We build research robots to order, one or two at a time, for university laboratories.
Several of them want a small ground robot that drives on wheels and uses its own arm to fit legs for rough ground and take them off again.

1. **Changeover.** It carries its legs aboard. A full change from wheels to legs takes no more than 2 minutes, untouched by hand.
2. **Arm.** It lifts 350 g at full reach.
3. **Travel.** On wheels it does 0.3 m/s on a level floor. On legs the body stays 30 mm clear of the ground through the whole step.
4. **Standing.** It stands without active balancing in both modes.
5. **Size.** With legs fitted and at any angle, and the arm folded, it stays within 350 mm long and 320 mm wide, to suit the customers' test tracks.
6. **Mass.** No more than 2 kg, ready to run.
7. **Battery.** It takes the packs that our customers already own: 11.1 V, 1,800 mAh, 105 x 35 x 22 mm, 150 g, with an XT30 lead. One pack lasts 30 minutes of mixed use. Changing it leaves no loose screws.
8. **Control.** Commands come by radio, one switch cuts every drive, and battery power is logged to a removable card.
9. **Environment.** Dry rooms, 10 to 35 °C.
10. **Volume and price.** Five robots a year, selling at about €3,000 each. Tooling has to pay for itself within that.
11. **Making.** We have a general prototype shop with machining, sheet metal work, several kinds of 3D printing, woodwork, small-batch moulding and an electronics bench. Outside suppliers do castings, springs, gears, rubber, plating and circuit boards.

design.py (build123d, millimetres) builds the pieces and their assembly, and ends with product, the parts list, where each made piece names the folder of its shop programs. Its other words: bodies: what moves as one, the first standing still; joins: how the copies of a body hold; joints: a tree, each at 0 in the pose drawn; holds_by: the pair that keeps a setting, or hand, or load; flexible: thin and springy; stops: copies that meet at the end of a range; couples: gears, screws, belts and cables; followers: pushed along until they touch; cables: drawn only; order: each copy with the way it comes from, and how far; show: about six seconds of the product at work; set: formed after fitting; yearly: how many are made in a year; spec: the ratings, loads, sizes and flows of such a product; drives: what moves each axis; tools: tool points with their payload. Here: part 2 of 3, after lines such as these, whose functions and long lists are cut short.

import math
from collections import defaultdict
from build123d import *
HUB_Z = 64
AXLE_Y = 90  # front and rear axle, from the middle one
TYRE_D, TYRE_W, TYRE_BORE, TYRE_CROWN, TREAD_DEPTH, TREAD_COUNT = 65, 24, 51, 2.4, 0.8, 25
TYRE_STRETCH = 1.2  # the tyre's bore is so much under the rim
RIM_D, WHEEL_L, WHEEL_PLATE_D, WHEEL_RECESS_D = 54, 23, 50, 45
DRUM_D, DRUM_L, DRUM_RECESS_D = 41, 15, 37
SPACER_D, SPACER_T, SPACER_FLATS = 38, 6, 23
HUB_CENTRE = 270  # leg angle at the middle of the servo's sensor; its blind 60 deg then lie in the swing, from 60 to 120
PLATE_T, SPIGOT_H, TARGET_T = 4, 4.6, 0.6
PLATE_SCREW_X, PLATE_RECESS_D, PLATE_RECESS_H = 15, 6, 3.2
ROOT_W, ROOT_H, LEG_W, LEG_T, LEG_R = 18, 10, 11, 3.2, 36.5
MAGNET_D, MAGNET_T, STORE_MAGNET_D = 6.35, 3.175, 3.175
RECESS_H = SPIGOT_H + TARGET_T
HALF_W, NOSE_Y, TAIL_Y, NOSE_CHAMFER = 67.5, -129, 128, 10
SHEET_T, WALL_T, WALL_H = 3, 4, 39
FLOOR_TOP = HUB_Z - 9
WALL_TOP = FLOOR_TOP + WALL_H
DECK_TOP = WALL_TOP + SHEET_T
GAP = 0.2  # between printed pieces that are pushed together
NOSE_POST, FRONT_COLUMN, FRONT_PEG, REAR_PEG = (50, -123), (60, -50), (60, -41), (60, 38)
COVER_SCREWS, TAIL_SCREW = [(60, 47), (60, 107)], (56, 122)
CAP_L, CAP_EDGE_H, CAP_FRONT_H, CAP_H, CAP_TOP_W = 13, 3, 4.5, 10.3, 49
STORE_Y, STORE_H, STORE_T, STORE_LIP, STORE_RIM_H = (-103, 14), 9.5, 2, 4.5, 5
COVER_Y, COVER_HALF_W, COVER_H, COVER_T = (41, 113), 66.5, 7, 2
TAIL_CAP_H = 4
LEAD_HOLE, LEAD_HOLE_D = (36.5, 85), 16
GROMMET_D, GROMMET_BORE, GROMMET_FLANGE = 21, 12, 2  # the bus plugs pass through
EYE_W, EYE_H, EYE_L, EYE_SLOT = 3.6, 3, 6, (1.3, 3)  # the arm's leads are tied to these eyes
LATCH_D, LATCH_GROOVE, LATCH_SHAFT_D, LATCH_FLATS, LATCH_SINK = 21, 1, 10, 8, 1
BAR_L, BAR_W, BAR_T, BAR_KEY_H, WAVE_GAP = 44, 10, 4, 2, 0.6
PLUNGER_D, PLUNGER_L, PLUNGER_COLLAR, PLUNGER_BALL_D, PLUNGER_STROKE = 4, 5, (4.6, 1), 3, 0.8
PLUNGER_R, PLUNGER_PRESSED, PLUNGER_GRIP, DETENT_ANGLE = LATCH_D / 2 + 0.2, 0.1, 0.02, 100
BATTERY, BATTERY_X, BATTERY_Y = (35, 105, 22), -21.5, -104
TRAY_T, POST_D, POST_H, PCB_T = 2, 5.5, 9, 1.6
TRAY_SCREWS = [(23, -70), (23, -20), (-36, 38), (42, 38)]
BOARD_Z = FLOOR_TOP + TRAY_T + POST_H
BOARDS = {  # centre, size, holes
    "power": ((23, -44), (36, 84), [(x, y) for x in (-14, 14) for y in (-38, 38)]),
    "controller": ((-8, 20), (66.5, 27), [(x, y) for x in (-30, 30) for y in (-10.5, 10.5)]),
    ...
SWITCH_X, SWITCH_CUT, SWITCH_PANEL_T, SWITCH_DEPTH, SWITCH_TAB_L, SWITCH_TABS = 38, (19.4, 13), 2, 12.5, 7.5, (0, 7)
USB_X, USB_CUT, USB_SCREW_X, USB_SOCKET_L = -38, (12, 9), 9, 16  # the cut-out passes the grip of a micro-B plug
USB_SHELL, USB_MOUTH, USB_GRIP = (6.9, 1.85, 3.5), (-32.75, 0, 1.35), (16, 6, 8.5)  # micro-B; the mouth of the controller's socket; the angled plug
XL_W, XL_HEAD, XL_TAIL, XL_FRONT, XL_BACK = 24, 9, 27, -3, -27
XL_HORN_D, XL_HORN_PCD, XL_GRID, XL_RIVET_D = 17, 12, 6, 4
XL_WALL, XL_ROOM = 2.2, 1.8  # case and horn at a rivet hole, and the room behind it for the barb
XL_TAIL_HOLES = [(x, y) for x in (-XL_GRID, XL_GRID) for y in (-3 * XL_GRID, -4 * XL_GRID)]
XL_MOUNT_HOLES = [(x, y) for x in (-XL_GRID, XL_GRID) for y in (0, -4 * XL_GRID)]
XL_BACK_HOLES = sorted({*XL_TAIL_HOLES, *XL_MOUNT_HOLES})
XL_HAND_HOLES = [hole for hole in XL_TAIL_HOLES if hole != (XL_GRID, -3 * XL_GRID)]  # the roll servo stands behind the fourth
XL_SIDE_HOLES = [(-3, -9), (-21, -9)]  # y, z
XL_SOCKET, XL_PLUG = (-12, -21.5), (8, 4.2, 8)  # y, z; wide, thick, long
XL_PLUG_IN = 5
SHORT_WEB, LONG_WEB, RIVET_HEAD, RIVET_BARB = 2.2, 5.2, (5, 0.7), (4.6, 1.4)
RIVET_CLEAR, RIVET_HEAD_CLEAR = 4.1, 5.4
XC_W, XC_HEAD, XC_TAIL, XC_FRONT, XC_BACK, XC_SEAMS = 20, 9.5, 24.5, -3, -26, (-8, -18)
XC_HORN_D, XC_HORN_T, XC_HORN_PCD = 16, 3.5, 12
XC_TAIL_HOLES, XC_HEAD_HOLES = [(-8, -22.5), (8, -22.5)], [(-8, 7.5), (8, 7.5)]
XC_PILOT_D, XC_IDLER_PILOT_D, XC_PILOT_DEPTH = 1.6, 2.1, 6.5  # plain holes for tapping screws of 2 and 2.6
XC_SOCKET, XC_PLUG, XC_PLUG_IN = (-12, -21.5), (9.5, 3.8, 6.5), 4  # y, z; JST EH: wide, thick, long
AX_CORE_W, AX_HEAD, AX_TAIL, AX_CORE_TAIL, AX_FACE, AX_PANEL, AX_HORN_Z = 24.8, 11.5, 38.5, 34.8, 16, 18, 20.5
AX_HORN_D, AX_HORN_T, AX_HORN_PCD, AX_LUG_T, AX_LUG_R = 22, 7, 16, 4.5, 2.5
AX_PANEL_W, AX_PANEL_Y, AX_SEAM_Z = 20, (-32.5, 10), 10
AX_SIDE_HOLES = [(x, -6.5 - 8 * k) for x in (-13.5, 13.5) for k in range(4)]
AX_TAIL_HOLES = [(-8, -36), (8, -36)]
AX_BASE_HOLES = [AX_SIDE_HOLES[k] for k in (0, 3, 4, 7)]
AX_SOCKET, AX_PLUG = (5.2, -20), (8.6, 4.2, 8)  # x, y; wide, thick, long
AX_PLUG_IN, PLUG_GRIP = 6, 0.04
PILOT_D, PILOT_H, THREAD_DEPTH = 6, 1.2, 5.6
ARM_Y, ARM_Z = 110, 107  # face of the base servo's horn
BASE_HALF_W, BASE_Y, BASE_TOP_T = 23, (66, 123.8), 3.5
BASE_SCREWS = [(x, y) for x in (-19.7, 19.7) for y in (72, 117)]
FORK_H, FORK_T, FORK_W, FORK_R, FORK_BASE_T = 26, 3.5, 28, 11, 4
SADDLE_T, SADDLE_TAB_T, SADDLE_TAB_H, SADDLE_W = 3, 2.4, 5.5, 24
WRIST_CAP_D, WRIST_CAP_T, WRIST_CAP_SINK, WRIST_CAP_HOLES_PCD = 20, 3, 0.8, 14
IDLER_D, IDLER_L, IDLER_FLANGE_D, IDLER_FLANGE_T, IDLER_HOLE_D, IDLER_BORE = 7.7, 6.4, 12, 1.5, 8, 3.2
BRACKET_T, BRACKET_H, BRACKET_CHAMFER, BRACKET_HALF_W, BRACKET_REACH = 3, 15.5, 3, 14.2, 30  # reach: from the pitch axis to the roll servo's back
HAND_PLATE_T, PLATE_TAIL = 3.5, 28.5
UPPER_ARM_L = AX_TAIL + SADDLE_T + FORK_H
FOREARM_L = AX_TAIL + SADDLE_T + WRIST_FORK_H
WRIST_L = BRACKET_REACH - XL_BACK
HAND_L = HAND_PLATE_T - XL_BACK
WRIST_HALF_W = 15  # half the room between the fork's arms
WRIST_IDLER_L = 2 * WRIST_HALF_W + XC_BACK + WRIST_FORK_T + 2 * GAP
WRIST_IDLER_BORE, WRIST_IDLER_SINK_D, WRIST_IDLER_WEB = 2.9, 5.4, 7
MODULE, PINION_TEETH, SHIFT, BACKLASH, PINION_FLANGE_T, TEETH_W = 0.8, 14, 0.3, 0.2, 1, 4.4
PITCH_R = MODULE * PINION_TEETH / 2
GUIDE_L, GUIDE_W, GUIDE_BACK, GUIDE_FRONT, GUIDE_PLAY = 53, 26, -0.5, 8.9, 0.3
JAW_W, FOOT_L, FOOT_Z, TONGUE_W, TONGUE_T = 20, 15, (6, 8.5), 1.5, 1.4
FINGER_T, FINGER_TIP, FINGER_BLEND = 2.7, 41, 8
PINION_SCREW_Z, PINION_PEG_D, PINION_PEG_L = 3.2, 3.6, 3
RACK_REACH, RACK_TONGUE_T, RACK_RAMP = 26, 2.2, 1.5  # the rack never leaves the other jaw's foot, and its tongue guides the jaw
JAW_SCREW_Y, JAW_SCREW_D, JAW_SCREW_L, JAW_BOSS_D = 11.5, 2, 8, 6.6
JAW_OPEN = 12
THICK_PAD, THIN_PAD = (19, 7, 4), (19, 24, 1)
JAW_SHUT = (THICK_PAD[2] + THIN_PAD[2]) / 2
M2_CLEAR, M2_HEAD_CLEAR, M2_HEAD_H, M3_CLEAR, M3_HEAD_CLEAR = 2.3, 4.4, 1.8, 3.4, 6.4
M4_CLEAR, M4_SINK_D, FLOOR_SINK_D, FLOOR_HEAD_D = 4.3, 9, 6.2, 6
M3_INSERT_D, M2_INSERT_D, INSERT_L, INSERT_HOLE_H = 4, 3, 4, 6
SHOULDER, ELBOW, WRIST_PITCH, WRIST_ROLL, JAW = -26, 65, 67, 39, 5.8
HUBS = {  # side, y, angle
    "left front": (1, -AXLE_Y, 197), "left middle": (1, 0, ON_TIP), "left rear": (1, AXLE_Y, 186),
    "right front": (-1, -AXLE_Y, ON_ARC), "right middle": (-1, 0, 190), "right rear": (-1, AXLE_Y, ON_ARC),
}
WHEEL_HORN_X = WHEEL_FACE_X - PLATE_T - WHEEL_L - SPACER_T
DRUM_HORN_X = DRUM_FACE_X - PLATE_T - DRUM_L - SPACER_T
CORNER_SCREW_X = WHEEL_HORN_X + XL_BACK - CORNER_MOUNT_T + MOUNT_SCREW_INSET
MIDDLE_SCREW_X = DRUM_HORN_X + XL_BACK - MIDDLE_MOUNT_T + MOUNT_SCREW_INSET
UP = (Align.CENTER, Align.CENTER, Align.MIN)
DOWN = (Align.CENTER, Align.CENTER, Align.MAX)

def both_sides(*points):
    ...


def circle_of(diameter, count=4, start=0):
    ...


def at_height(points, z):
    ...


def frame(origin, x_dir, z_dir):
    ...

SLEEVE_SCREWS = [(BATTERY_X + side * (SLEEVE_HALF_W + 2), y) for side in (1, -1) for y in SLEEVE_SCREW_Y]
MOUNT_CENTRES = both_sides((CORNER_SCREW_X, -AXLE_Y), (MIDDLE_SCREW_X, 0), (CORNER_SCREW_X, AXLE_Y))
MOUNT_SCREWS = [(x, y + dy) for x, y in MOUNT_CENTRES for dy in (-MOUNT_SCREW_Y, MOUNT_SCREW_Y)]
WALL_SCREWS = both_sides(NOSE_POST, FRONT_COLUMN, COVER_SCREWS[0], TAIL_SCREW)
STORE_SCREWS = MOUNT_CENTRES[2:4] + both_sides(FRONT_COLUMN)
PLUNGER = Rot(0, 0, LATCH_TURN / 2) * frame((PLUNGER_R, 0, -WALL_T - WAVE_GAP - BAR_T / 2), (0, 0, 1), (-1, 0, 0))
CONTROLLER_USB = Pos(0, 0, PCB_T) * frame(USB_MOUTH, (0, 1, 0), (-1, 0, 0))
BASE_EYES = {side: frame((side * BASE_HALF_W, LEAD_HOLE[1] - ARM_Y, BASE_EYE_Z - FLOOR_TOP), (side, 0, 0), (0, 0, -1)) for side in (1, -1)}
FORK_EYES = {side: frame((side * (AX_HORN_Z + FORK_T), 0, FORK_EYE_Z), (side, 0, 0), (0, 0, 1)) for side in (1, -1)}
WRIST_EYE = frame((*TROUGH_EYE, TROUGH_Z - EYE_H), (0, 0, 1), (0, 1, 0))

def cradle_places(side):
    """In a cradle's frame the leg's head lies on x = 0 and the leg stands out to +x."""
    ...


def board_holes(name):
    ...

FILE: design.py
def saddle_blank():
    """Takes a large servo's tail between two tabs; its back is z = 0."""
    inner, block = AX_FACE + 0.1, SADDLE_T + AX_TAIL - AX_CORE_TAIL - GAP
    with BuildPart() as saddle:
        with BuildSketch(Plane.YZ) as side:
            Rectangle(SADDLE_W, SADDLE_T + SADDLE_TAB_H, align=(Align.CENTER, Align.MIN))
            fillet(side.vertices().group_by(Axis.Y)[-1], 2.5)
        extrude(amount=inner + SADDLE_TAB_T, both=True)
        with Locations((0, 0, SADDLE_T)):
            Box(2 * inner, SADDLE_W, SADDLE_TAB_H, align=UP, mode=Mode.SUBTRACT)
        Box(2 * (AX_FACE - AX_LUG_T - 0.3), SADDLE_W, block, align=UP)
        with BuildSketch(Plane.YZ):
            with Locations(*[(x, SADDLE_T + AX_TAIL + y) for x, y in AX_TAIL_HOLES]):
                Circle(M2_CLEAR / 2)
        tab_holes = extrude(amount=inner + SADDLE_TAB_T, both=True, mode=Mode.PRIVATE)
        add(tab_holes - Box(2 * inner, 40, 40, mode=Mode.PRIVATE), mode=Mode.SUBTRACT)
    return saddle.part


def make_saddle():
    """Offers the horn's screw pattern on its back."""
    blank = saddle_blank()
    with BuildPart() as saddle:
        add(blank)
        with Locations(*circle_of(AX_HORN_PCD)):
            Cylinder(M2_INSERT_D / 2, SADDLE_T + SADDLE_TAB_H, align=UP, mode=Mode.SUBTRACT)
    return saddle.part


def idler_bush(length, *bore):
    body, flange, top = IDLER_D / 2, IDLER_FLANGE_D / 2, length + IDLER_FLANGE_T
    with BuildPart() as bush:
        with BuildSketch(Plane.XZ):
            Polygon((body - 0.4, 0), (body, 0.4), (body, length), (flange, length), (flange, top), (bore[0][0], top), *bore, align=None)
        revolve(axis=Axis.Z)
    return bush.part


def make_idler():
    return idler_bush(IDLER_L, (IDLER_BORE / 2, 0))


def make_wrist_idler():  # a tapping screw holds it on the XC330's back
    return idler_bush(WRIST_IDLER_L, (WRIST_IDLER_SINK_D / 2, WRIST_IDLER_WEB), (WRIST_IDLER_BORE / 2, WRIST_IDLER_WEB), (WRIST_IDLER_BORE / 2, 0))


def make_wrist_cap():
    with BuildPart() as cap:
        Cylinder(WRIST_CAP_D / 2, WRIST_CAP_T, align=UP)
        chamfer(cap.faces().sort_by(Axis.Z)[-1].edges(), 0.5)
        with BuildSketch():
            Circle(2)
            with Locations(*circle_of(WRIST_CAP_HOLES_PCD, start=45)):
                Circle(M2_CLEAR / 2)
        extrude(amount=WRIST_CAP_T, mode=Mode.SUBTRACT)
        with Locations(*at_height(circle_of(XC_HORN_PCD), WRIST_CAP_T)):  # the XC330's horn takes 3 mm of screw at most
            CounterBoreHole(M2_CLEAR / 2, M2_HEAD_CLEAR / 2, WRIST_CAP_SINK)
    return cap.part


def make_wrist_bracket():
    """The roll servo's back lies on z = 0; a pocket at -z takes the pitch servo's tail, and two tabs its screws."""
    middle, thick = WRIST_HALF_W + (XC_FRONT + XC_BACK) / 2, XC_FRONT - XC_BACK + GAP
    floor, mouth = XC_TAIL - BRACKET_REACH + GAP, BRACKET_CHAMFER - BRACKET_H
    with BuildPart() as bracket:
        with BuildSketch(Plane.XZ) as side:
            Rectangle(XL_W, BRACKET_H, align=(Align.CENTER, Align.MAX))
            chamfer(side.vertices().group_by(Axis.Y)[0], BRACKET_CHAMFER)
            with Locations(*[(x, -BRACKET_REACH - y) for x, y in XC_TAIL_HOLES]):  # the XC330's case holes
                Circle(M2_CLEAR / 2, mode=Mode.SUBTRACT)
        extrude(amount=BRACKET_HALF_W, both=True)
        with Locations((0, middle, floor)):
            Box(XC_W + 2 * GAP, thick, BRACKET_H, align=DOWN, mode=Mode.SUBTRACT)
        with Locations((0, middle, mouth)):  # room for the plugs
            Box(XL_W, thick, BRACKET_H, align=DOWN, mode=Mode.SUBTRACT)
        inner = [e for e in bracket.edges() if abs(e.center().X) < XC_W / 2 + 2 * GAP and abs(e.center().Y - middle) < thick / 2 + GAP]
        chamfer([e for e in inner if min(abs(e.center().Z - z) for z in (mouth, -BRACKET_H)) < 0.01 and e.length > XC_W / 2], 0.5)  # lead-in
        with BuildSketch() as plate:
            Rectangle(XL_W, PLATE_TAIL, align=(Align.CENTER, Align.MAX))
            fillet(plate.vertices().group_by(Axis.Y)[0], 2.5)
            with Locations(*XL_TAIL_HOLES):
                Circle(RIVET_CLEAR / 2, mode=Mode.SUBTRACT)
        extrude(amount=-BRACKET_T)
        with Locations(*at_height(XL_TAIL_HOLES, -BRACKET_T)):
            Cylinder(RIVET_HEAD_CLEAR / 2, BRACKET_T - SHORT_WEB, align=UP, mode=Mode.SUBTRACT)
    return bracket.part


def make_hand_plate():
    """Joins the roll horn, at z = 0, to the gripper servo's back; a straight lip at the end of the servo's head locates it."""
    with BuildPart() as plate:
        with BuildSketch() as plan:
            with Locations((0, XL_HEAD + 2)):
                Rectangle(XL_W, XL_HEAD + PLATE_TAIL + 2, align=(Align.CENTER, Align.MAX))
            fillet(plan.vertices(), 2.5)
        extrude(amount=HAND_PLATE_T)
        with Locations((0, XL_HEAD + 2, HAND_PLATE_T)):
            Box(14, 2 - GAP, 3, align=(Align.CENTER, Align.MAX, Align.MIN))
        with Locations(*at_height(circle_of(XL_HORN_PCD), HAND_PLATE_T)):
            CounterBoreHole(RIVET_CLEAR / 2, RIVET_HEAD_CLEAR / 2, HAND_PLATE_T - SHORT_WEB, HAND_PLATE_T)
        with Locations((0, 0, SHORT_WEB)):
            Cylinder(XL_HORN_PCD / 2, HAND_PLATE_T, align=UP, mode=Mode.SUBTRACT)
        with BuildSketch():
            Circle(PILOT_D / 2 + 0.15)
            with Locations(*XL_HAND_HOLES):
                Circle(RIVET_CLEAR / 2)
        extrude(amount=HAND_PLATE_T, mode=Mode.SUBTRACT)
        with Locations(*XL_HAND_HOLES):
            Cylinder(RIVET_HEAD_CLEAR / 2, HAND_PLATE_T - SHORT_WEB, align=UP, mode=Mode.SUBTRACT)
    return plate.part


# The gripper's pieces stand on the gripper servo's horn; the servo's tail points to +x, across the jaws' travel.
def make_gripper_guide():
    channel = JAW_W + 2 * GUIDE_PLAY
    cheek_back = XL_SIDE_HOLES[0][1] - 3.5
    with BuildPart() as guide:
        with BuildSketch(Plane.XY.offset(GUIDE_BACK)):
            RectangleRounded(GUIDE_W, GUIDE_L, 1.5)
        extrude(amount=GUIDE_FRONT - GUIDE_BACK)
        chamfer(guide.faces().sort_by(Axis.Z)[0].edges(), 0.8)
        with BuildSketch(Plane.XZ):  # cheeks on the servo's sides
            Polygon((-5, GUIDE_BACK + 1), (XL_TAIL - 2, GUIDE_BACK + 1), (XL_TAIL - 2, cheek_back), (-1, cheek_back), (-5, XL_FRONT), align=None)
            with Locations(*[(-y, z) for y, z in XL_SIDE_HOLES]):
                Circle(RIVET_CLEAR / 2, mode=Mode.SUBTRACT)
        extrude(amount=XL_W / 2 + SHORT_WEB, both=True)
        with Locations((0, 0, XL_FRONT)):
            Box(GUIDE_L, XL_W + GAP, 20, align=DOWN, mode=Mode.SUBTRACT)
        with BuildSketch(Plane.XZ):  # channel, with grooves for the racks' tongues below and the feet's above
            with Locations((0, PINION_FLANGE_T)):
                Rectangle(channel, GUIDE_FRONT, align=(Align.CENTER, Align.MIN))
                Rectangle(channel + 2 * TONGUE_W, RACK_TONGUE_T + 2 * GUIDE_PLAY, align=(Align.CENTER, Align.MIN))
            with Locations((0, FOOT_Z[0] - GUIDE_PLAY)):
                Rectangle(channel + 2 * TONGUE_W, TONGUE_T + 2 * GUIDE_PLAY, align=(Align.CENTER, Align.MIN))
        extrude(amount=GUIDE_L, both=True, mode=Mode.SUBTRACT)
        with BuildSketch(Plane.XY.offset(PINION_FLANGE_T)):  # the jaws' screws run in these slots, whose outer ends stop them
            with Locations(*[(0, side * (JAW_SCREW_Y + (JAW_OPEN + JAW_SHUT - GAP) / 2)) for side in (1, -1)]):
                SlotOverall(JAW_OPEN - JAW_SHUT + GAP + JAW_SCREW_D, JAW_SCREW_D + 2 * GUIDE_PLAY + GAP, rotation=90)
        extrude(amount=XL_FRONT - PINION_FLANGE_T - GUIDE_PLAY, mode=Mode.SUBTRACT)
        with Locations((0, 0, PINION_FLANGE_T)):
            Cylinder(XL_HORN_D / 2 + 0.4, 10, align=DOWN, mode=Mode.SUBTRACT)
    return guide.part


def make_jaw():
    """The finger's gripping face is y = 0 and its foot runs to +y; the rack lies under the foot at +x."""
    pitch, flank, datum = math.pi * MODULE, math.tan(math.radians(20)), PITCH_R + SHIFT * MODULE
    low, high, back = PINION_FLANGE_T + GUIDE_PLAY, PINION_FLANGE_T + TEETH_W, JAW_W / 2
    with BuildPart() as jaw:
        with BuildSketch(Plane.YZ) as rack:
            with Locations((FOOT_L, low)):
                Rectangle(FOOT_L + RACK_REACH, high - low, align=(Align.MAX, Align.MIN))
            chamfer(rack.vertices().group_by(Axis.X)[0].sort_by(Axis.Y)[-1], RACK_RAMP)
        extrude(amount=back)
        with Locations((0, 0, high)):
            Box(back, FOOT_L, FOOT_Z[0] - high, align=Align.MIN)
        Box(datum - MODULE, 2 * GUIDE_L, FOOT_Z[0], align=(Align.MIN, Align.CENTER, Align.MIN), mode=Mode.SUBTRACT)
        with BuildSketch():
            half = pitch / 4 + BACKLASH / 4
            with Locations(*[(datum, k * pitch) for k in range(-7, 3)]):
                Polygon((-1.2 * MODULE, -half - 1.2 * MODULE * flank), (1.25 * MODULE, 1.25 * MODULE * flank - half), (1.25 * MODULE, half - 1.25 * MODULE * flank),
                        (-1.2 * MODULE, half + 1.2 * MODULE * flank), align=None)
        extrude(amount=FOOT_Z[0], mode=Mode.SUBTRACT)
        with Locations((back, FOOT_L, low)):
            Box(TONGUE_W, FOOT_L + RACK_REACH, RACK_TONGUE_T, align=(Align.MIN, Align.MAX, Align.MIN))
        with BuildSketch(Plane.YZ) as side:
            Polygon((0, FOOT_Z[0]), (FOOT_L, FOOT_Z[0]), (FOOT_L, FOOT_Z[1]), (FINGER_T, FOOT_Z[1]), (FINGER_T, FINGER_TIP), (0, FINGER_TIP), align=None)
            fillet([v for v in side.vertices() if abs(v.X - FINGER_T) + abs(v.Y - FOOT_Z[1]) < 0.01], FINGER_BLEND)
            fillet(side.vertices().group_by(Axis.Y)[-1].sort_by(Axis.X)[-1], 1)
            chamfer(side.vertices().group_by(Axis.X)[-1].sort_by(Axis.Y)[-1], 0.8)
        extrude(amount=back, both=True)
        with Locations((0, 0, FOOT_Z[0])):
            Box(JAW_W + 2 * TONGUE_W, FOOT_L, TONGUE_T, align=(Align.CENTER, Align.MIN, Align.MIN))
        with Locations((0, JAW_SCREW_Y, low)):
            Cylinder(JAW_BOSS_D / 2, FOOT_Z[0] - low, align=UP)
            Cylinder(M2_INSERT_D / 2, FOOT_Z[1], align=UP, mode=Mode.SUBTRACT)
        with Locations((0, JAW_SCREW_Y, FOOT_Z[1] - M2_HEAD_H)):
            Cylinder(M2_HEAD_CLEAR / 2, 2 * M2_HEAD_H, align=UP, mode=Mode.SUBTRACT)
    return jaw.part


def make_pinion():
    """The horn's pilot centres it, four pegs drive it, and the centre screw holds it on."""
    base, root, tip = PITCH_R * math.cos(math.radians(20)), PITCH_R + (SHIFT - 1.25) * MODULE, PITCH_R + (SHIFT + 0.85) * MODULE
    thickness = MODULE * (math.pi / 2 + 2 * SHIFT * math.tan(math.radians(20))) - BACKLASH / 2

    def flank(r, side, turn):
        roll = math.acos(min(base / r, 1))
        a = turn + side * (thickness / 2 / PITCH_R + math.tan(math.radians(20)) - math.radians(20) - math.tan(roll) + roll)
        return r * math.cos(a), r * math.sin(a)

    step, top = 2 * math.pi / PINION_TEETH, PINION_FLANGE_T + TEETH_W
    with BuildPart() as pinion:
        Cylinder(XL_HORN_D / 2 - 0.5, PINION_FLANGE_T, align=UP)
        with BuildSketch():
            with BuildLine():
                for turn in (k * step for k in range(PINION_TEETH)):
                    Line(flank(root, -1, turn), flank(base, -1, turn))
                    ThreePointArc(*[flank(r, -1, turn) for r in (base, PITCH_R + 0.2, tip)])
                    Line(flank(tip, -1, turn), flank(tip, 1, turn))
                    ThreePointArc(*[flank(r, 1, turn) for r in (tip, PITCH_R + 0.2, base)])
                    Polyline(flank(base, 1, turn), flank(root, 1, turn), flank(root, -1, turn + step))
            make_face()
        extrude(amount=top)
        with Locations(*circle_of(XL_HORN_PCD)):
            Cylinder(PINION_PEG_D / 2, PINION_PEG_L, align=DOWN)  # the XL-320 horn's rivet holes
        chamfer(pinion.edges().group_by(Axis.Z)[0], 0.3)
        Cylinder(PILOT_D / 2 + 0.15, PILOT_H + 0.1, align=UP, mode=Mode.SUBTRACT)
        with Locations((0, 0, top)):
            CounterBoreHole(M2_CLEAR / 2, M2_HEAD_CLEAR / 2, top - PINION_SCREW_Z)
    return pinion.part


def pad(size):
    with BuildPart() as rubber:
        with BuildSketch():
            RectangleRounded(*size[:2], 1)
        extrude(amount=size[2])
    return rubber.part


def make_thick_pad():
    return pad(THICK_PAD)


def make_thin_pad():
    return pad(THIN_PAD)


# ======================================================================== bought parts
def make_tyre():
    r, half, rim, bed, seat = TYRE_D / 2, TYRE_W / 2, (RIM_D - TYRE_STRETCH) / 2, (TYRE_BORE - TYRE_STRETCH) / 2, WHEEL_L / 2
    drop = TYRE_CROWN * (1 + 2 / half) ** 2 + TREAD_DEPTH  # the grooves deepen toward the shoulders
    with BuildPart() as groove:  # one chevron, whose floor follows the crown
        with BuildSketch(Plane.YZ.offset(r - 6)):
            Polygon((0.5, 0), (4.3, 5), (5.8, half + 1), (4.8, half + 1), (3.3, 5.2), (-0.7, 0), (3.3, -5.2), (4.8, -half - 1), (5.8, -half - 1), (4.3, -5), align=None)
        extrude(amount=7)
        with BuildSketch(Plane.XZ):
            with BuildLine():
                floor = ThreePointArc((r - TREAD_DEPTH - drop, half + 2), (r - TREAD_DEPTH, 0), (r - TREAD_DEPTH - drop, -half - 2))
                Polyline(floor @ 1, (bed, -half - 2), (bed, half + 2), floor @ 0)
            make_face()
        revolve(axis=Axis.Z, mode=Mode.SUBTRACT)
    with BuildPart() as tyre:
        with BuildSketch(Plane.XZ) as section:
            with BuildLine():
                tread = ThreePointArc((r - TYRE_CROWN, half), (r, 0), (r - TYRE_CROWN, -half))
                Polyline(tread @ 1, (rim, -half), (rim, 1.5 - seat), (bed, 3 - seat), (bed, seat - 3), (rim, seat - 1.5), (rim, half), tread @ 0)
            make_face()
            fillet([v for v in section.vertices() if v.X > rim + 1], 3.5)
            with Locations((r, 0), (r - 0.75, 6.8), (r - 0.75, -6.8)):
                Rectangle(1, 0.8, mode=Mode.SUBTRACT)
        revolve(axis=Axis.Z)
        with PolarLocations(0, TREAD_COUNT, start_angle=2):
            add(groove.part, mode=Mode.SUBTRACT)
    return tyre.part


def make_small_servo():
    holes = [*[Pos(x, y, XL_FRONT) for x, y in XL_TAIL_HOLES], *[frame((x, y, XL_BACK), (1, 0, 0), (0, 0, -1)) for x, y in [(0, 0), *XL_BACK_HOLES]],
             *[frame((side * XL_W / 2, y, z), (0, 1, 0), (side, 0, 0)) for side in (1, -1) for y, z in XL_SIDE_HOLES]]
    with BuildPart() as case:
        with BuildSketch(Plane.XY.offset(XL_BACK)) as plan:
            with Locations((0, XL_HEAD)):
                Rectangle(XL_W, XL_HEAD + XL_TAIL, align=(Align.CENTER, Align.MAX))
            fillet(plan.vertices(), 2.5)
        extrude(amount=XL_FRONT - XL_BACK)
        chamfer(case.edges().filter_by(Plane.XY), 0.4)
        for seam in (-12, -18.5):
            with BuildSketch(Plane.XY.offset(seam)):
                Rectangle(3 * XL_W, 3 * XL_W)
                add(offset(plan.sketch_local, -0.3, mode=Mode.PRIVATE), mode=Mode.SUBTRACT)
            extrude(amount=0.4, mode=Mode.SUBTRACT)
        Cylinder(XL_HORN_D / 2 + 0.05, XL_WALL + XL_ROOM, align=DOWN, mode=Mode.SUBTRACT)
        Cylinder(3.03, 14, align=DOWN, mode=Mode.SUBTRACT)
        with Locations(*holes):  # plain rivet holes
            Cylinder(XL_RIVET_D / 2, XL_WALL, align=DOWN, mode=Mode.SUBTRACT)
            with Locations((0, 0, -XL_WALL)):
                Cylinder(RIVET_BARB[0] / 2 + 0.1, XL_ROOM, align=DOWN, mode=Mode.SUBTRACT)
        for side in (1, -1):
            flank = Plane.YZ.offset(side * XL_W / 2)
            with BuildSketch(flank), Locations((3, -15), (-3, -15), (-21, -15)):  # rivet holes on the 6 mm grid
                Circle(XL_RIVET_D / 2)
            extrude(amount=-side * 2, mode=Mode.SUBTRACT)
            with BuildSketch(flank), Locations(XL_SOCKET):
                Rectangle(*XL_PLUG[:2])
                with Locations((0, -XL_PLUG[1] / 2)):
                    Rectangle(2, 1.2)
            extrude(amount=-side * XL_PLUG_IN, mode=Mode.SUBTRACT)
    return case.part


def horn(diameter, thickness, pcd, hole_d=2):
    with BuildPart() as output:
        Cylinder(diameter / 2, thickness, align=DOWN)
        Cylinder(3, 13.8, align=DOWN)
        Cylinder(PILOT_D / 2, PILOT_H, align=UP)
        chamfer(output.faces().sort_by(Axis.Z)[-1].edges(), 0.4)
        with Locations(*circle_of(pcd)):
            Cylinder(hole_d / 2, THREAD_DEPTH, align=DOWN, mode=Mode.SUBTRACT)
        with Locations((0, 0, PILOT_H)):
            Cylinder(1, THREAD_DEPTH + PILOT_H, align=DOWN, mode=Mode.SUBTRACT)
        with Locations((0, diameter / 2)):  # points to the case's head at the middle of the sensor's range
            Box(0.6, 0.6, 1, align=DOWN, mode=Mode.SUBTRACT)
    return output.part


def make_small_horn():
    return horn(XL_HORN_D, XL_WALL, XL_HORN_PCD, XL_RIVET_D)


def make_large_horn():
    return horn(AX_HORN_D, AX_HORN_T, AX_HORN_PCD)


def make_pitch_horn():
    with BuildPart() as output:
        Cylinder(XC_HORN_D / 2, XC_HORN_T, align=DOWN)
        Cylinder(3, 13.8, align=DOWN)
        Cylinder(PILOT_D / 2, 1, align=DOWN, mode=Mode.SUBTRACT)  # recess of the output shaft's own screw
        with Locations(*circle_of(XC_HORN_PCD)):
            Cylinder(XC_PILOT_D / 2, XC_HORN_T, align=DOWN, mode=Mode.SUBTRACT)
    return output.part


def make_pitch_servo():
    with BuildPart() as case:
        with BuildSketch(Plane.XY.offset(XC_BACK)) as plan:
            with Locations((0, XC_HEAD)):
                Rectangle(XC_W, XC_HEAD + XC_TAIL, align=(Align.CENTER, Align.MAX))
            fillet(plan.vertices(), 2)
        extrude(amount=XC_FRONT - XC_BACK)
        chamfer(case.edges().filter_by(Plane.XY), 0.3)
        with BuildSketch(*[Plane.XY.offset(seam) for seam in XC_SEAMS]):
            Rectangle(3 * XC_W, 3 * XC_W)
            add(offset(plan.sketch_local, -0.3, mode=Mode.PRIVATE), mode=Mode.SUBTRACT)
        extrude(amount=0.4, mode=Mode.SUBTRACT)
        Cylinder(XC_HORN_D / 2 + 0.05, XC_HORN_T + 0.1, align=DOWN, mode=Mode.SUBTRACT)
        Cylinder(3.03, 14, align=DOWN, mode=Mode.SUBTRACT)
        with Locations(*[(x, y, z) for x, y in XC_TAIL_HOLES + XC_HEAD_HOLES for z in (XC_FRONT - XC_PILOT_DEPTH, XC_BACK)]):
            Cylinder(XC_PILOT_D / 2, XC_PILOT_DEPTH, align=UP, mode=Mode.SUBTRACT)
        with Locations((0, 0, XC_BACK)):
            Cylinder(XC_IDLER_PILOT_D / 2, XC_PILOT_DEPTH, align=UP, mode=Mode.SUBTRACT)
        for side in (1, -1):
            with BuildSketch(Plane.YZ.offset(side * XC_W / 2)), Locations(XC_SOCKET):
                Rectangle(*XC_PLUG[:2])
                with Locations((0, -XC_PLUG[1] / 2)):
                    Rectangle(2, 1.2)
            extrude(amount=-side * XC_PLUG_IN, mode=Mode.SUBTRACT)
    return case.part


def make_large_servo():
    with BuildPart() as case:
        with BuildSketch() as core:
            with Locations((0, AX_HEAD)):
                Rectangle(AX_CORE_W, AX_HEAD + AX_CORE_TAIL, align=(Align.CENTER, Align.MAX))
            fillet(core.vertices().group_by(Axis.Y)[-1], 7)
            chamfer(core.vertices().group_by(Axis.Y)[0], 1)
        extrude(amount=AX_FACE, both=True)
        with BuildSketch(Plane.XY.offset(AX_SEAM_Z), Plane.XY.offset(-AX_SEAM_Z)):  # seams of the two covers
            Rectangle(3 * AX_TAIL, 3 * AX_TAIL)
            add(offset(core.sketch_local, -0.3, mode=Mode.PRIVATE), mode=Mode.SUBTRACT)
        extrude(amount=0.2, both=True, mode=Mode.SUBTRACT)
        with BuildSketch():
            with Locations((0, sum(AX_PANEL_Y) / 2)):
                RectangleRounded(AX_PANEL_W, AX_PANEL_Y[1] - AX_PANEL_Y[0], 2)
        extrude(amount=AX_PANEL, both=True)
        with BuildSketch(Plane.XY.offset(AX_FACE - AX_LUG_T), Plane.XY.offset(-AX_FACE)):  # scalloped flanges, which hold the nuts
            with Locations((0, -18.5)):
                Rectangle(29, 26)
            with Locations((0, -AX_TAIL)):
                Rectangle(16, 6, align=(Align.CENTER, Align.MIN))
            with Locations(*AX_SIDE_HOLES, *AX_TAIL_HOLES):
                Circle(AX_LUG_R)
        extrude(amount=AX_LUG_T)
        with Locations(*[(x, y, z) for x, y in AX_SIDE_HOLES + AX_TAIL_HOLES for z in (AX_FACE - AX_LUG_T, -AX_FACE)]):
            Cylinder(1, AX_LUG_T, align=UP, mode=Mode.SUBTRACT)
        with Locations((0, 0, AX_HORN_Z)):
            Cylinder(AX_HORN_D / 2 + 0.05, AX_HORN_T + 0.1, align=DOWN, mode=Mode.SUBTRACT)
            Cylinder(3.03, 14, align=DOWN, mode=Mode.SUBTRACT)
        with Locations((0, -22, AX_PANEL)):  # label recess
            Box(16, 12, 0.3, align=DOWN, mode=Mode.SUBTRACT)
        with Locations((0, 0, -AX_PANEL)):
            Cylinder(1.5, THREAD_DEPTH, align=UP, mode=Mode.SUBTRACT)
        with BuildSketch(Plane.XY.offset(-AX_PANEL)), Locations(*both_sides(AX_SOCKET)):
            Rectangle(*AX_PLUG[:2])
            with Locations((0, -AX_PLUG[1] / 2)):
                Rectangle(2, 1.2)
        extrude(amount=AX_PLUG_IN, mode=Mode.SUBTRACT)
    return case.part


def plug(size):
    """A keyed three-pole housing; it is pushed in toward -z and the wires leave at the top."""
    with BuildPart() as housing:
        with BuildSketch():
            Rectangle(size[0] + PLUG_GRIP, size[1])
            with Locations((0, -size[1] / 2)):
                Rectangle(2, 1.2)
        extrude(amount=size[2])
        chamfer(housing.faces().sort_by(Axis.Z)[0].edges(), 0.25)
    return housing.part


def make_small_plug():
    return plug(XL_PLUG)


def make_large_plug():
    return plug(AX_PLUG)


def make_pitch_plug():
    return plug(XC_PLUG)


def make_battery():
    with BuildPart() as pack:
        Box(*BATTERY, align=(Align.CENTER, Align.MIN, Align.MIN))
        fillet(pack.edges(), 2)
    return pack.part


def module(name, parts):
    """A bought board; parts are (x, y, length, width, height) of its chips and headers."""
    _, size, holes = BOARDS[name]
    with BuildPart() as board:
        with BuildSketch():
            RectangleRounded(*size, 1)
            with Locations(*holes):
                Circle(1.2, mode=Mode.SUBTRACT)
        extrude(amount=PCB_T)
        for x, y, *body in parts:
            with Locations((x, y, PCB_T)):
                Box(*body, align=UP)
    return board.part


def make_controller():
    bare = module("controller", [(0, 0, 7, 7, 1.4), (-30, 0, 5.5, 7.5, 2.7), (0, 11.5, 50, 2.5, 6), (0, -11.5, 50, 2.5, 6), (24, 0, 5, 10, 6), (14, 0, 4, 8, 6)])
    with BuildPart() as board:
        add(bare)
        with Locations(CONTROLLER_USB):
            Box(*USB_SHELL, align=DOWN, mode=Mode.SUBTRACT)
    return board.part


def make_radio():
    return module("radio", [(1, 1, 10, 14, 2), (-2.5, -12, 9, 6, 3.6)])


def make_usb_plug():
    """Its shell goes in toward -z, and the lead leaves at +x."""
    with BuildPart() as part:
        with Locations((-USB_GRIP[0] / 3, 0, 0.8)):
            Box(*USB_GRIP, align=(Align.MIN, Align.CENTER, Align.MIN))
        fillet(part.edges().filter_by(Axis.X), 1.5)
        with Locations((0, 0, 0.8)):
            Box(USB_SHELL[0] + PLUG_GRIP, USB_SHELL[1], USB_SHELL[2] + 0.8, align=DOWN)
    return part.part


def make_usb_socket():
    """Its face lies on z = 0, behind the panel."""
    with BuildPart() as part:
        with BuildSketch():
            SlotOverall(2 * USB_SCREW_X + 7, USB_CUT[1] + 1)
            with Locations(*both_sides((USB_SCREW_X, 0))):
                Circle(1.5, mode=Mode.SUBTRACT)
        extrude(amount=-THREAD_DEPTH)
        with BuildSketch():
            RectangleRounded(*USB_CUT, 2)
        extrude(amount=-USB_SOCKET_L)
        Box(*USB_SHELL, align=DOWN, mode=Mode.SUBTRACT)
    return part.part


def make_regulator():
    return module("regulator", [(3, -2, 7, 7, 4), (-4.5, 4, 6, 6, 6), (2.5, -7.4, 10, 2.5, 6)])


def make_current_sensor():
    return module("sensor", [(0, 1, 6.4, 3.2, 0.7), (-6, 0, 3, 3, 1.2), (0, 6.5, 7, 6.5, 8), (-2, -8.5, 15, 2.5, 6)])


def make_card_logger():
    return module("card", [(-6, -2, 15, 14, 2), (8, 2, 4, 10, 1.6), (2, 10.8, 20, 2.5, 6)])


def make_switch_housing():
    length, width = SWITCH_CUT[0] - 0.5, SWITCH_CUT[1] - 0.3
    with BuildPart() as housing:
        Box(21, 15, 2, align=UP)
        fillet(housing.edges().filter_by(Axis.Z), 1)
        Box(length, width, SWITCH_DEPTH, align=DOWN)
        with BuildSketch(Plane.XZ):  # snap wedges
            end = length / 2 - 0.05
            Polygon((end, -SWITCH_PANEL_T), (end + 0.75, -SWITCH_PANEL_T - 0.1), (end, -8), align=None)
            mirror(about=Plane.YZ)
        extrude(amount=3, both=True)
        with Locations((0, 0, -4.6)):
            Box(16.9, 11.3, 8, align=UP, mode=Mode.SUBTRACT)
        with Locations(Location((0, 0, 1), (90, 0, 0))):
            Cylinder(0.65, 12.2, mode=Mode.SUBTRACT)
        with Locations(*[(x, 0, -SWITCH_DEPTH) for x in SWITCH_TABS]):
            Box(0.8, 4.8, SWITCH_TAB_L, align=DOWN)
    return housing.part


def make_switch_rocker():
    with BuildPart() as rocker:
        with BuildSketch(Plane.XZ):
            Circle(8.3)
            Polygon((0, 1.3), (-8.3, 2.8), (-8.3, -2), (8.3, -2), (8.3, 2.8), align=None, mode=Mode.INTERSECT)
        extrude(amount=5.5, both=True)
        Cylinder(0.6, 12.1, rotation=(90, 0, 0))
    return rocker.part


def screw(d, length, head_d, head_h, crown, key=0, point=0.12):
    """Bears on z = 0 with the shank to -z; a hexagon socket of size key, or a cross recess."""
    r, head = d / 2, head_d / 2
    with BuildPart() as part:
        with BuildSketch(Plane.XZ):
            Polygon((0, -length), (r - min(point, 0.4) * d, -length), (r, point * d - length), (r, 0), (head, 0), (head, head_h - crown),
                    (head - crown, head_h), (0, head_h), align=None)
        revolve(axis=Axis.Z)
        with BuildSketch(Plane.XY.offset(head_h)):
            if key:
                RegularPolygon(key / 2, 6, major_radius=False)
            else:
                Rectangle(d, d / 4)
                Rectangle(d / 4, d)
        extrude(amount=-head_h * 0.55, mode=Mode.SUBTRACT)
    return part.part


def make_pan_screw(length):
    return screw(2, length, 4, 1.6, 0.8)


def make_button_screw(length):
    return screw(3, length, 5.7, 1.65, 1.3, key=2)


def make_plate_screw(length):
    return screw(3, length, 5.5, 3, 0.3, key=2.5)


def make_latch_screw():
    with BuildPart() as part:
        Cylinder(2, 14, align=DOWN)
        Cone(2, 4.48, 2.48, align=DOWN)
        with BuildSketch():
            RegularPolygon(1.25, 6, major_radius=False)
        extrude(amount=-1.6, mode=Mode.SUBTRACT)
    return part.part


def make_floor_screw():
    with BuildPart() as part:
        with BuildSketch(Plane.XZ):
            Polygon((0, -10), (0.3, -10), (1.5, -7.6), (1.5, 1.5 - FLOOR_HEAD_D / 2), (FLOOR_HEAD_D / 2, 0), (0, 0), align=None)
        revolve(axis=Axis.Z)
        with BuildSketch():
            Rectangle(3, 0.75)
            Rectangle(0.75, 3)
        extrude(amount=-1.1, mode=Mode.SUBTRACT)
    return part.part


def make_board_screw():
    return screw(2.2, 6.5, 4.2, 1.8, 0.7, point=0.8)


def make_pitch_screw():
    return screw(2, 8, 3.8, 1.6, 0.6)


def make_idler_screw():
    return screw(2.6, 12, 4.9, 2.1, 0.8, point=0.8)

def make_rivet(web):
    """As set, with the pin driven home and the barb spread behind the servo's wall. It bears on z = 0."""
    r, head, barb, grip = XL_RIVET_D / 2, RIVET_HEAD[0] / 2, RIVET_BARB[0] / 2, web + XL_WALL
    with BuildPart() as rivet:
        with BuildSketch(Plane.XZ):
            Polygon((0, -grip - RIVET_BARB[1]), (r - 0.3, -grip - RIVET_BARB[1]), (barb, -grip - 0.3), (barb, -grip), (r, -grip), (r, 0), (head, 0),
                    (head, RIVET_HEAD[1]), (1.6, RIVET_HEAD[1]), (1.45, RIVET_HEAD[1] - 0.3), (1.3, RIVET_HEAD[1]), (0, RIVET_HEAD[1]), align=None)
        revolve(axis=Axis.Z)
    return rivet.part


def make_plunger_body():
    """The collar's face is z = 0, and the ball stands out to +z."""
    with BuildPart() as body:
        Cylinder(PLUNGER_D / 2 + PLUNGER_GRIP / 2, PLUNGER_L, align=DOWN)
        chamfer(body.faces().sort_by(Axis.Z)[0].edges(), 0.3)
        Cylinder(PLUNGER_COLLAR[0] / 2, PLUNGER_COLLAR[1], align=DOWN)
        with Locations((0, 0, -0.15)):
            Cylinder(PLUNGER_BALL_D / 2 + 0.05, PLUNGER_L - 0.8, align=DOWN, mode=Mode.SUBTRACT)
        Cylinder(PLUNGER_BALL_D / 2 - 0.09, 0.15, align=DOWN, mode=Mode.SUBTRACT)  # rolled in, keeps the ball
    return body.part


def make_plunger_ball():
    with BuildPart() as ball:
        Sphere(PLUNGER_BALL_D / 2)
    return ball.part


def tube(outside, bore, length, align=UP):
    with BuildPart() as part:
        Cylinder(outside / 2, length, align=align)
        if bore:
            Cylinder(bore / 2, length, align=align, mode=Mode.SUBTRACT)
    return part.part


def make_insert(d):
    return tube(d + 1, d, INSERT_L, DOWN)


def make_wave_washer():
    """Drawn as it sits between hatch and bar; free, it is twice as high."""
    r, strip = 10, 0.25
    rise = WAVE_GAP - strip
    with BuildPart() as washer:
        with BuildSketch(Plane.XZ):
            with BuildLine():
                under = ThreePointArc((-r - 0.1, -0.01), (0, rise), (r + 0.1, -0.01))
                over = ThreePointArc((-r - 0.1, strip), (0, rise + strip), (r + 0.1, strip))
                Line(under @ 0, over @ 0)
                Line(under @ 1, over @ 1)
            make_face()
        extrude(amount=r + 1, both=True)
        Cylinder(r, 4, mode=Mode.INTERSECT)
        Cylinder(LATCH_SHAFT_D / 2 + 0.25, 4, mode=Mode.SUBTRACT)
    return washer.part


def make_grommet():
    with BuildPart() as grommet:
        with Locations((0, 0, GROMMET_FLANGE / 2), (0, 0, -COVER_T - GROMMET_FLANGE / 2)):
            Cylinder(GROMMET_D / 2, GROMMET_FLANGE)
        fillet(grommet.edges(), 0.8)
        Cylinder(LEAD_HOLE_D / 2, COVER_T, align=DOWN)
        Cylinder(GROMMET_BORE / 2, GROMMET_D, mode=Mode.SUBTRACT)
    return grommet.part


def make_cable_tie():
    """Closed round an eye's bar and the lead on it, in the eye's frame, with the tail cut off."""
    strap_w, strap_t, head, room = 2.5, 1, (4.2, 3.6, 4.7), EYE_H - EYE_SLOT[0] + 2.4
    with BuildPart() as tie:
        with BuildSketch() as ring:
            with Locations((EYE_SLOT[0] - strap_t, 0)):
                Rectangle(room + 2 * strap_t, EYE_W + 2 * strap_t, align=(Align.MIN, Align.CENTER))
            with Locations((EYE_SLOT[0], 0)):
                Rectangle(room, EYE_W, align=(Align.MIN, Align.CENTER), mode=Mode.SUBTRACT)
            corners = ring.vertices().group_by(Axis.X)
            fillet(corners[0], strap_t)
            fillet(corners[2], 1.2)
            fillet(corners[3], 1.2 + strap_t)
        extrude(amount=strap_w / 2, both=True)
        with Locations((EYE_H + 0.1, -EYE_W / 2 - strap_t / 2)):
            Box(*head, align=(Align.MIN, Align.MAX, Align.CENTER))
        with Locations((EYE_H + 0.1 + head[0] / 2, -EYE_W / 2 - strap_t)):  # the pawl's chamber
            Box(head[0] - 2, head[1], strap_w + GAP, align=(Align.CENTER, Align.MAX, Align.CENTER), mode=Mode.SUBTRACT)
    return tie.part


def make_leg_magnet():
    return tube(MAGNET_D, 0, MAGNET_T)


def make_store_magnet():
    return tube(STORE_MAGNET_D, 0, STORE_MAGNET_D)


def make_lock_nut():
    with BuildPart() as nut:
        with BuildSketch():
            RegularPolygon(3.5, 6, major_radius=False)
        extrude(amount=3.2)
        Cylinder(3.3, 5, align=UP)
        Cylinder(2, 5, align=UP, mode=Mode.SUBTRACT)
    return nut.part


# ======================================================================== places, bodies and order of assembly
PLACES, BODIES, JOINS = defaultdict(list), defaultdict(list), []
FLIP = Rot(180, 0, 0)


def point(place, *xyz):
    return [round(v, 3) for v in (place * Pos(*xyz)).position]


def way(place, x=0, y=0, z=0):
    return [round(v, 5) for v in (place * Pos(x, y, z)).position - place.position]


def copy(piece, place, body):
    PLACES[piece].append(place)
    name = f"{piece}-{len(PLACES[piece])}"
    BODIES[body].append(name)
    return name


def put(names, direction=None, travel=30):
    step = {"put": [names] if isinstance(names, str) else names}
    return step | {"from": direction, "travel": travel} if direction else step


def screws(piece, place, points, body):
    """Drives a screw down place's z at each point."""
    return put([copy(piece, place * Pos(*p), body) for p in points], way(place, z=1), 35 if piece == "Plate screw" else 25)


def inserts(piece, place, points, host, body):
    step = screws(piece, place, points, body)
    JOINS.extend([name, host, "press"] for name in step["put"])
    return step


def rivets(web, place, points, joint, part, body):
    """Pushes a rivet down place's z at each point of a servo's face, through a web; part is 0 for the case and 1 for the horn."""
    step = screws("Long rivet" if web == LONG_WEB else "Short rivet", place * Pos(0, 0, web), points, body)
    JOINS.extend([name, SERVOS[joint][part], "snap"] for name in step["put"])
    return step


def tie(eye, host, body):
    name = copy("Cable tie", eye, body)
    JOINS.append([name, host, "tie"])
    return {"put": [name], "in_place": "tied"}


def group(name, steps, direction=None, travel=60, path=None):
    return [{"group": name, "steps": steps}, {"put": ["@" + name], "path": path} if path else put("@" + name, direction, travel)]


SERVOS = {}


def servo(joint, size, place, turn, fixed, moving):
    """Case and horn of the servo that drives a joint; turn is the horn's angle on the case."""
    lift = Pos(0, 0, AX_HORN_Z if size == "Large" else 0)
    SERVOS[joint] = [copy(f"{size} servo", place, fixed), copy(f"{size} horn", place * lift * Rot(0, 0, turn), moving)]
    return SERVOS[joint]


def small_socket(place, side):
    return place * frame((side * (XL_W / 2 - XL_PLUG_IN), *XL_SOCKET), (0, side, 0), (side, 0, 0))


def pitch_socket(place, side):
    return place * frame((side * (XC_W / 2 - XC_PLUG_IN), *XC_SOCKET), (0, side, 0), (side, 0, 0))


def large_socket(place, side):
    return place * frame((side * AX_SOCKET[0], AX_SOCKET[1], AX_PLUG_IN - AX_PANEL), (1, 0, 0), (0, 0, 1)) * Rot(0, 180, 0)


def plugs(joint, size, place, sides, body):
    steps = []
    for side in sides:
        socket = {"Small": small_socket, "Pitch": pitch_socket, "Large": large_socket}[size](place, side)
        name = copy(f"{size} plug", socket, body)
        JOINS.append([name, SERVOS[joint][0], "press"])
        steps.append(put(name, way(socket, z=1), 10))
    return steps


def from_below(points):
    return screws("Floor screw", Pos(0, 0, FLOOR_TOP - SHEET_T + (FLOOR_SINK_D - FLOOR_HEAD_D) / 2) * FLIP, [(x, -y) for x, y in points], "chassis")


def from_above(piece, z, points):
    return screws(piece, Pos(0, 0, z), points, "chassis")


def wall_inserts(host, points):
    return inserts("Insert M3", Pos(0, 0, WALL_TOP), points, host, "chassis")


ON_FLOOR, ON_DECK, Z = Pos(0, 0, FLOOR_TOP), Pos(0, 0, DECK_TOP), [0, 0, 1]
ORDER = [put(copy("Floor", Pos(0, 0, FLOOR_TOP - SHEET_T), "chassis"))]

# Hub servos on their mounts
HORN, HUB_SERVO = {}, {}
for hub, (side, y, angle) in HUBS.items():
    horn_x = WHEEL_HORN_X if y else DRUM_HORN_X
    axle = frame((side * horn_x, y, HUB_Z), (0, side, 0), (side, 0, 0))
    HORN[hub], HUB_SERVO[hub] = axle * Rot(0, 0, side * angle), axle * Rot(0, 0, 180)
    mount = copy("Corner mount" if y else "Middle mount", Location((side * (horn_x + XL_BACK), y, FLOOR_TOP), (0, 0, 90 - 90 * side)), "chassis")
    ORDER += group(f"{hub} drive", [
        put(mount),
        wall_inserts(mount, [(side * (CORNER_SCREW_X if y else MIDDLE_SCREW_X), y)]),
        put(servo(hub, "Small", HUB_SERVO[hub], side * (angle - HUB_CENTRE), "chassis", f"{hub} hub"), [side, 0, 0]),
        rivets(LONG_WEB, HUB_SERVO[hub] * Pos(0, 0, XL_BACK) * Rot(0, 180, 0), XL_MOUNT_HOLES, hub, 0, "chassis"),
        *plugs(hub, "Small", HUB_SERVO[hub], [side * y // AXLE_Y if y else -side], "chassis"),
    ], Z)
ORDER.append(from_below(MOUNT_SCREWS))

# Boards, battery sleeve and arm base
MODULES = {"power": "Power board", "controller": "Controller", "regulator": "Regulator", "sensor": "Current sensor", "card": "Card logger", "radio": "Radio"}
USB_PLUG = Pos(*BOARDS["controller"][0], BOARD_Z) * CONTROLLER_USB
ORDER += group("electronics", [
    put(copy("Board tray", ON_FLOOR, "chassis")),
    put([copy(piece, Pos(*BOARDS[name][0], BOARD_Z), "chassis") for name, piece in MODULES.items()], Z),
    from_above("Board screw", BOARD_Z + PCB_T, [hole for name in BOARDS for hole in board_holes(name)]),
    put(copy("USB plug", USB_PLUG, "chassis"), way(USB_PLUG, z=1), 10),
], Z)
JOINS.append(["USB plug-1", "Controller-1", "press"])
ARM_BASE, BASE_SERVO = Pos(0, ARM_Y, FLOOR_TOP), Pos(0, ARM_Y, ARM_Z - AX_HORN_Z)
ORDER += [from_below(TRAY_SCREWS), put(copy("Battery sleeve", ON_FLOOR, "chassis"), Z, 50), from_below(SLEEVE_SCREWS)]
ORDER += group("arm base", [
    put(copy("Arm base", ARM_BASE, "chassis")),
    put(servo("base", "Large", BASE_SERVO, 0, "chassis", "turret"), [0, 0, -1], 60),
    screws("Screw M2x6", BASE_SERVO * Pos(0, 0, AX_FACE + BASE_TOP_T - M2_HEAD_H), AX_BASE_HOLES, "chassis"),
    *plugs("base", "Large", BASE_SERVO, [1], "chassis"),
], Z)
ORDER += [from_below(BASE_SCREWS), *[tie(ARM_BASE * eye, "Arm base-1", "chassis") for eye in BASE_EYES.values()]]

# Walls, with the main switch and the USB socket
for piece, side in (("Left wall", 1), ("Right wall", -1)):
    wall = copy(piece, ON_FLOOR, "chassis")
    ORDER += group(piece.lower(), [put(wall), wall_inserts(wall, [(side * x, y) for x, y in (NOSE_POST, FRONT_COLUMN)])], Z)
SWITCH = frame((SWITCH_X, TAIL_Y, FLOOR_TOP + WALL_H / 2), (-1, 0, 0), (0, 1, 0))
USB_SOCKET = frame((USB_X, TAIL_Y - WALL_T, FLOOR_TOP + WALL_H / 2), (-1, 0, 0), (0, 1, 0))
wall = copy("Rear wall", ON_FLOOR, "chassis")
ORDER += group("rear wall", [
    put(wall),
    wall_inserts(wall, both_sides(*COVER_SCREWS, TAIL_SCREW)),
    put([copy("Switch housing", SWITCH, "chassis"), copy("Switch rocker", SWITCH * Pos(0, 0, 1) * Rot(0, 10, 0), "rocker")], [0, 1, 0]),
    put(copy("USB socket", USB_SOCKET, "chassis"), [0, -1, 0]),
    screws("Screw M3x8", USB_SOCKET * Pos(0, 0, WALL_T), both_sides((USB_SCREW_X, 0)), "chassis"),
], Z)
JOINS.append(["Switch housing-1", wall, "snap"])
ORDER.append(from_below(WALL_SCREWS))

# Battery and hatch
HATCH = frame((0, NOSE_Y, FLOOR_TOP + WALL_H / 2), (1, 0, 0), (0, -1, 0))
ORDER.append(put(copy("Battery", Pos(BATTERY_X, BATTERY_Y, FLOOR_TOP), "chassis"), [0, -1, 0], 140))
DETENT = HATCH * PLUNGER
JOINS.append(["Plunger body-1", "Hatch-1", "press"])
ORDER += group("hatch", [
    put(copy("Hatch", HATCH, "hatch")),
    put([copy("Plunger body", DETENT, "hatch"), copy("Plunger ball", DETENT * Pos(0, 0, PLUNGER_STROKE - PLUNGER_PRESSED - PLUNGER_BALL_D / 2), "detent")], way(DETENT, z=1), 10),
    put(copy("Latch disc", HATCH, "latch"), [0, -1, 0]),
    put(copy("Wave washer", HATCH * Pos(0, 0, -WALL_T) * FLIP, "hatch"), [0, 1, 0]),
    put(copy("Latch bar", HATCH * Pos(0, 0, -WALL_T - WAVE_GAP), "latch"), [0, 1, 0]),
    screws("Latch screw", HATCH, [(0, 0, -LATCH_SINK)], "latch"),
    put(copy("Lock nut", HATCH * Pos(0, 0, -WALL_T - WAVE_GAP - BAR_T) * FLIP, "latch"), [0, 1, 0]),
], Z)

# Deck and covers
ORDER += [put(copy("Deck", Pos(0, 0, WALL_TOP), "chassis"), Z), from_above("Screw M3x8", DECK_TOP, MOUNT_CENTRES[:2] + MOUNT_CENTRES[4:])]
store_steps = [put(copy("Leg store", ON_DECK, "chassis"))]
for place in cradle_places(1) + cradle_places(-1):
    magnet = copy("Store magnet", ON_DECK * place * Pos(0, 0, STORE_T + ROOT_H / 2) * Rot(0, -90, 0), "chassis")
    JOINS.append([magnet, "Leg store-1", "glue"])
    store_steps.append(put(magnet, way(place, x=-1), 5))
ORDER += group("leg store", store_steps, Z)
NEAR_HOLE, FAR_HOLE = [Pos(x, y, DECK_TOP + COVER_H) for x, y in both_sides(LEAD_HOLE)]
grommets = [copy("Grommet", hole, "chassis") for hole in (NEAR_HOLE, FAR_HOLE)]
JOINS.extend([name, "Rear cover-1", "snap"] for name in grommets)
ORDER += [
    from_above("Screw M3x10", DECK_TOP + STORE_T, STORE_SCREWS),
    put(copy("Nose cap", ON_DECK, "chassis"), Z),
    *group("rear cover", [put(copy("Rear cover", ON_DECK, "chassis")), put(grommets, Z, 10)], Z),
    put(copy("Tail cap", ON_DECK, "chassis"), Z),
    from_above("Screw M3x10", DECK_TOP + CAP_EDGE_H, both_sides(NOSE_POST)),
    from_above("Screw M3x14", DECK_TOP + COVER_H, both_sides(*COVER_SCREWS)),
    from_above("Screw M3x10", DECK_TOP + TAIL_CAP_H / 2, both_sides(TAIL_SCREW)),
]

# Wheels and drums
SEAT, COUPLING = {}, {}
for hub, (side, y, angle) in HUBS.items():
    body, out, kind = f"{hub} hub", [side, 0, 0], "Wheel" if y else "Drum"
    back = HORN[hub] * Pos(0, 0, SPACER_T)
    recess = back * Pos(0, 0, (WHEEL_L if y else DRUM_L) - RECESS_H)
    SEAT[hub] = recess * Pos(0, 0, TARGET_T)
    spacer, housing = copy("Horn spacer", HORN[hub], body), copy("Wheel housing" if y else "Drum", back, body)
    ORDER += [
        *group(f"{hub} spacer", [put(spacer), inserts("Insert M3", back, both_sides((PLATE_SCREW_X, 0)), spacer, body)], out),
        screws("Screw M2x10", back, [(0, 0, PILOT_H)], body),
        rivets(LONG_WEB, HORN[hub], circle_of(XL_HORN_PCD), hub, 1, body),
    ]
    if y:
        tyre = copy("Tyre", frame(point(back, 0, 0, WHEEL_L / 2), (0, 1, 0), (-1, 0, 0)), body)
        JOINS.append([tyre, housing, "press"])
        ORDER += group(body, [put(housing), put(tyre, out, 35)], out)
    else:
        ORDER.append(put(housing, out))
    COUPLING[hub] = [housing, copy(f"{kind} target", recess, body), copy(f"{kind} plate", SEAT[hub], body)]
    ORDER += [
        put(COUPLING[hub][1], out), put(COUPLING[hub][2], out),
        screws("Plate screw" if y else "Drum screw", SEAT[hub] * Pos(0, 0, SPIGOT_H + PLATE_T - PLATE_RECESS_H), both_sides((PLATE_SCREW_X, 0)), body),
    ]

# The arm. In a joint's frame z is the axis, toward the horn, and the link runs to -y.
TURRET = frame((0, ARM_Y, ARM_Z + FORK_H), (0, -1, 0), (1, 0, 0))
UPPER_ARM = TURRET * Rot(0, 0, SHOULDER)
ELBOW_FORK = UPPER_ARM * Pos(0, -UPPER_ARM_L, 0)
FOREARM = ELBOW_FORK * Rot(0, 0, ELBOW)
WRIST_FORK = FOREARM * Pos(0, -FOREARM_L, 0)
WRIST = WRIST_FORK * Rot(0, 0, WRIST_PITCH)
PITCH_SERVO = WRIST * Pos(0, 0, WRIST_HALF_W)
ROLL_SERVO = WRIST * frame((0, -WRIST_L, 0), (1, 0, 0), (0, -1, 0))
HAND = ROLL_SERVO * Rot(0, 0, 270 + WRIST_ROLL)
GRIP_SERVO = HAND * Pos(0, 0, HAND_L)
GRIPPER = GRIP_SERVO * Rot(0, 0, -90)
PINION_TURN = math.degrees(JAW / PITCH_R)


def fork_place(joint, height):
    return joint * frame((0, height, 0), (0, 0, 1), (0, -1, 0))


def link(joint, place, angle, fork_piece, fixed, body):
    """A large servo with the next joint's fork on its tail: an arm fork stands on a saddle, and the wrist fork has its own."""
    seat = place * frame((0, -AX_TAIL - SADDLE_T, 0), (0, 0, 1), (0, 1, 0))
    top, tab = seat * FLIP, AX_FACE + 0.1 + SADDLE_TAB_T
    name = copy(fork_piece, top, body)
    if fork_piece == "Arm fork":
        saddle, pattern = copy("Saddle", seat, body), circle_of(AX_HORN_PCD)
        steps = [put(saddle), inserts("Insert M2", top, pattern, saddle, body), put(name, way(top, z=1)),
                 screws("Screw M2x8", top * Pos(0, 0, FORK_BASE_T), pattern, body), tie(top * FORK_EYES[-1], name, body)]
    else:
        steps = [put(name), tie(top * WRIST_EYE, name, body)]
    return [
        *steps,
        put(servo(joint, "Large", place, -angle, body, fixed), way(place, y=1)),
        screws("Screw M2x6", place * Pos(0, 0, tab), AX_TAIL_HOLES, body),
        screws("Screw M2x6", place * Rot(0, 180, 0) * Pos(0, 0, tab), AX_TAIL_HOLES, body),
    ]


def into_fork(place):
    """The servo steps aside until the horn's pilot is clear, and leaves along its link."""
    return [way(place, z=-PILOT_H - 0.2), way(place, y=-60)]


def idler(place, body):
    seat = place * FLIP * Pos(0, 0, AX_PANEL)
    return [put(copy("Idler", seat, body), way(seat, z=1)), screws("Screw M3x12", seat, [(0, 0, IDLER_L + IDLER_FLANGE_T)], body)]


ORDER += [
    put(copy("Arm fork", fork_place(TURRET, FORK_H), "turret"), Z),
    screws("Screw M2x8", Pos(0, ARM_Y, ARM_Z + FORK_BASE_T), circle_of(AX_HORN_PCD), "turret"),
    *[tie(fork_place(TURRET, FORK_H) * eye, "Arm fork-1", "turret") for eye in FORK_EYES.values()],
]
for joint, fork_frame, place, angle, next_fork, fixed, body, sides in (
    ("shoulder", TURRET, UPPER_ARM, SHOULDER, "Arm fork", "turret", "upper arm", [1, -1]),
    ("elbow", ELBOW_FORK, FOREARM, ELBOW, "Wrist fork", "upper arm", "forearm", [-1]),
):
    ORDER += group(body, link(joint, place, angle, next_fork, fixed, body), path=into_fork(place))
    ORDER += [screws("Screw M2x8", fork_frame * Pos(0, 0, AX_HORN_Z + FORK_T), circle_of(AX_HORN_PCD), fixed),
              *idler(place, body), *plugs(joint, "Large", place, sides, body)]

BRACKET = ROLL_SERVO * Pos(0, 0, XL_BACK)
AHEAD = way(HAND, z=1)
ORDER += group("wrist", [
    put(servo("wrist roll", "Small", ROLL_SERVO, WRIST_ROLL, "wrist", "hand")),
    put(copy("Hand plate", HAND, "hand"), AHEAD),
    rivets(SHORT_WEB, HAND, circle_of(XL_HORN_PCD), "wrist roll", 1, "hand"),
    put(servo("gripper", "Small", GRIP_SERVO, PINION_TURN - 90, "hand", "pinion"), AHEAD),
    rivets(SHORT_WEB, HAND * Pos(0, 0, HAND_PLATE_T) * Rot(0, 180, 0), [(-x, y) for x, y in XL_HAND_HOLES], "gripper", 0, "hand"),
    put(copy("Wrist bracket", BRACKET, "wrist"), way(HAND, z=-1)),
    rivets(SHORT_WEB, BRACKET * Rot(0, 180, 0), XL_TAIL_HOLES, "wrist roll", 0, "wrist"),
    put(servo("wrist pitch", "Pitch", PITCH_SERVO, -WRIST_PITCH, "wrist", "forearm"), way(HAND, z=-1)),
    *[screws("Pitch screw", WRIST * Rot(0, turn, 0) * Pos(0, 0, BRACKET_HALF_W), XC_TAIL_HOLES, "wrist") for turn in (0, 180)],
    *plugs("wrist pitch", "Pitch", PITCH_SERVO, [1, -1], "wrist"),
], way(WRIST, y=-1))
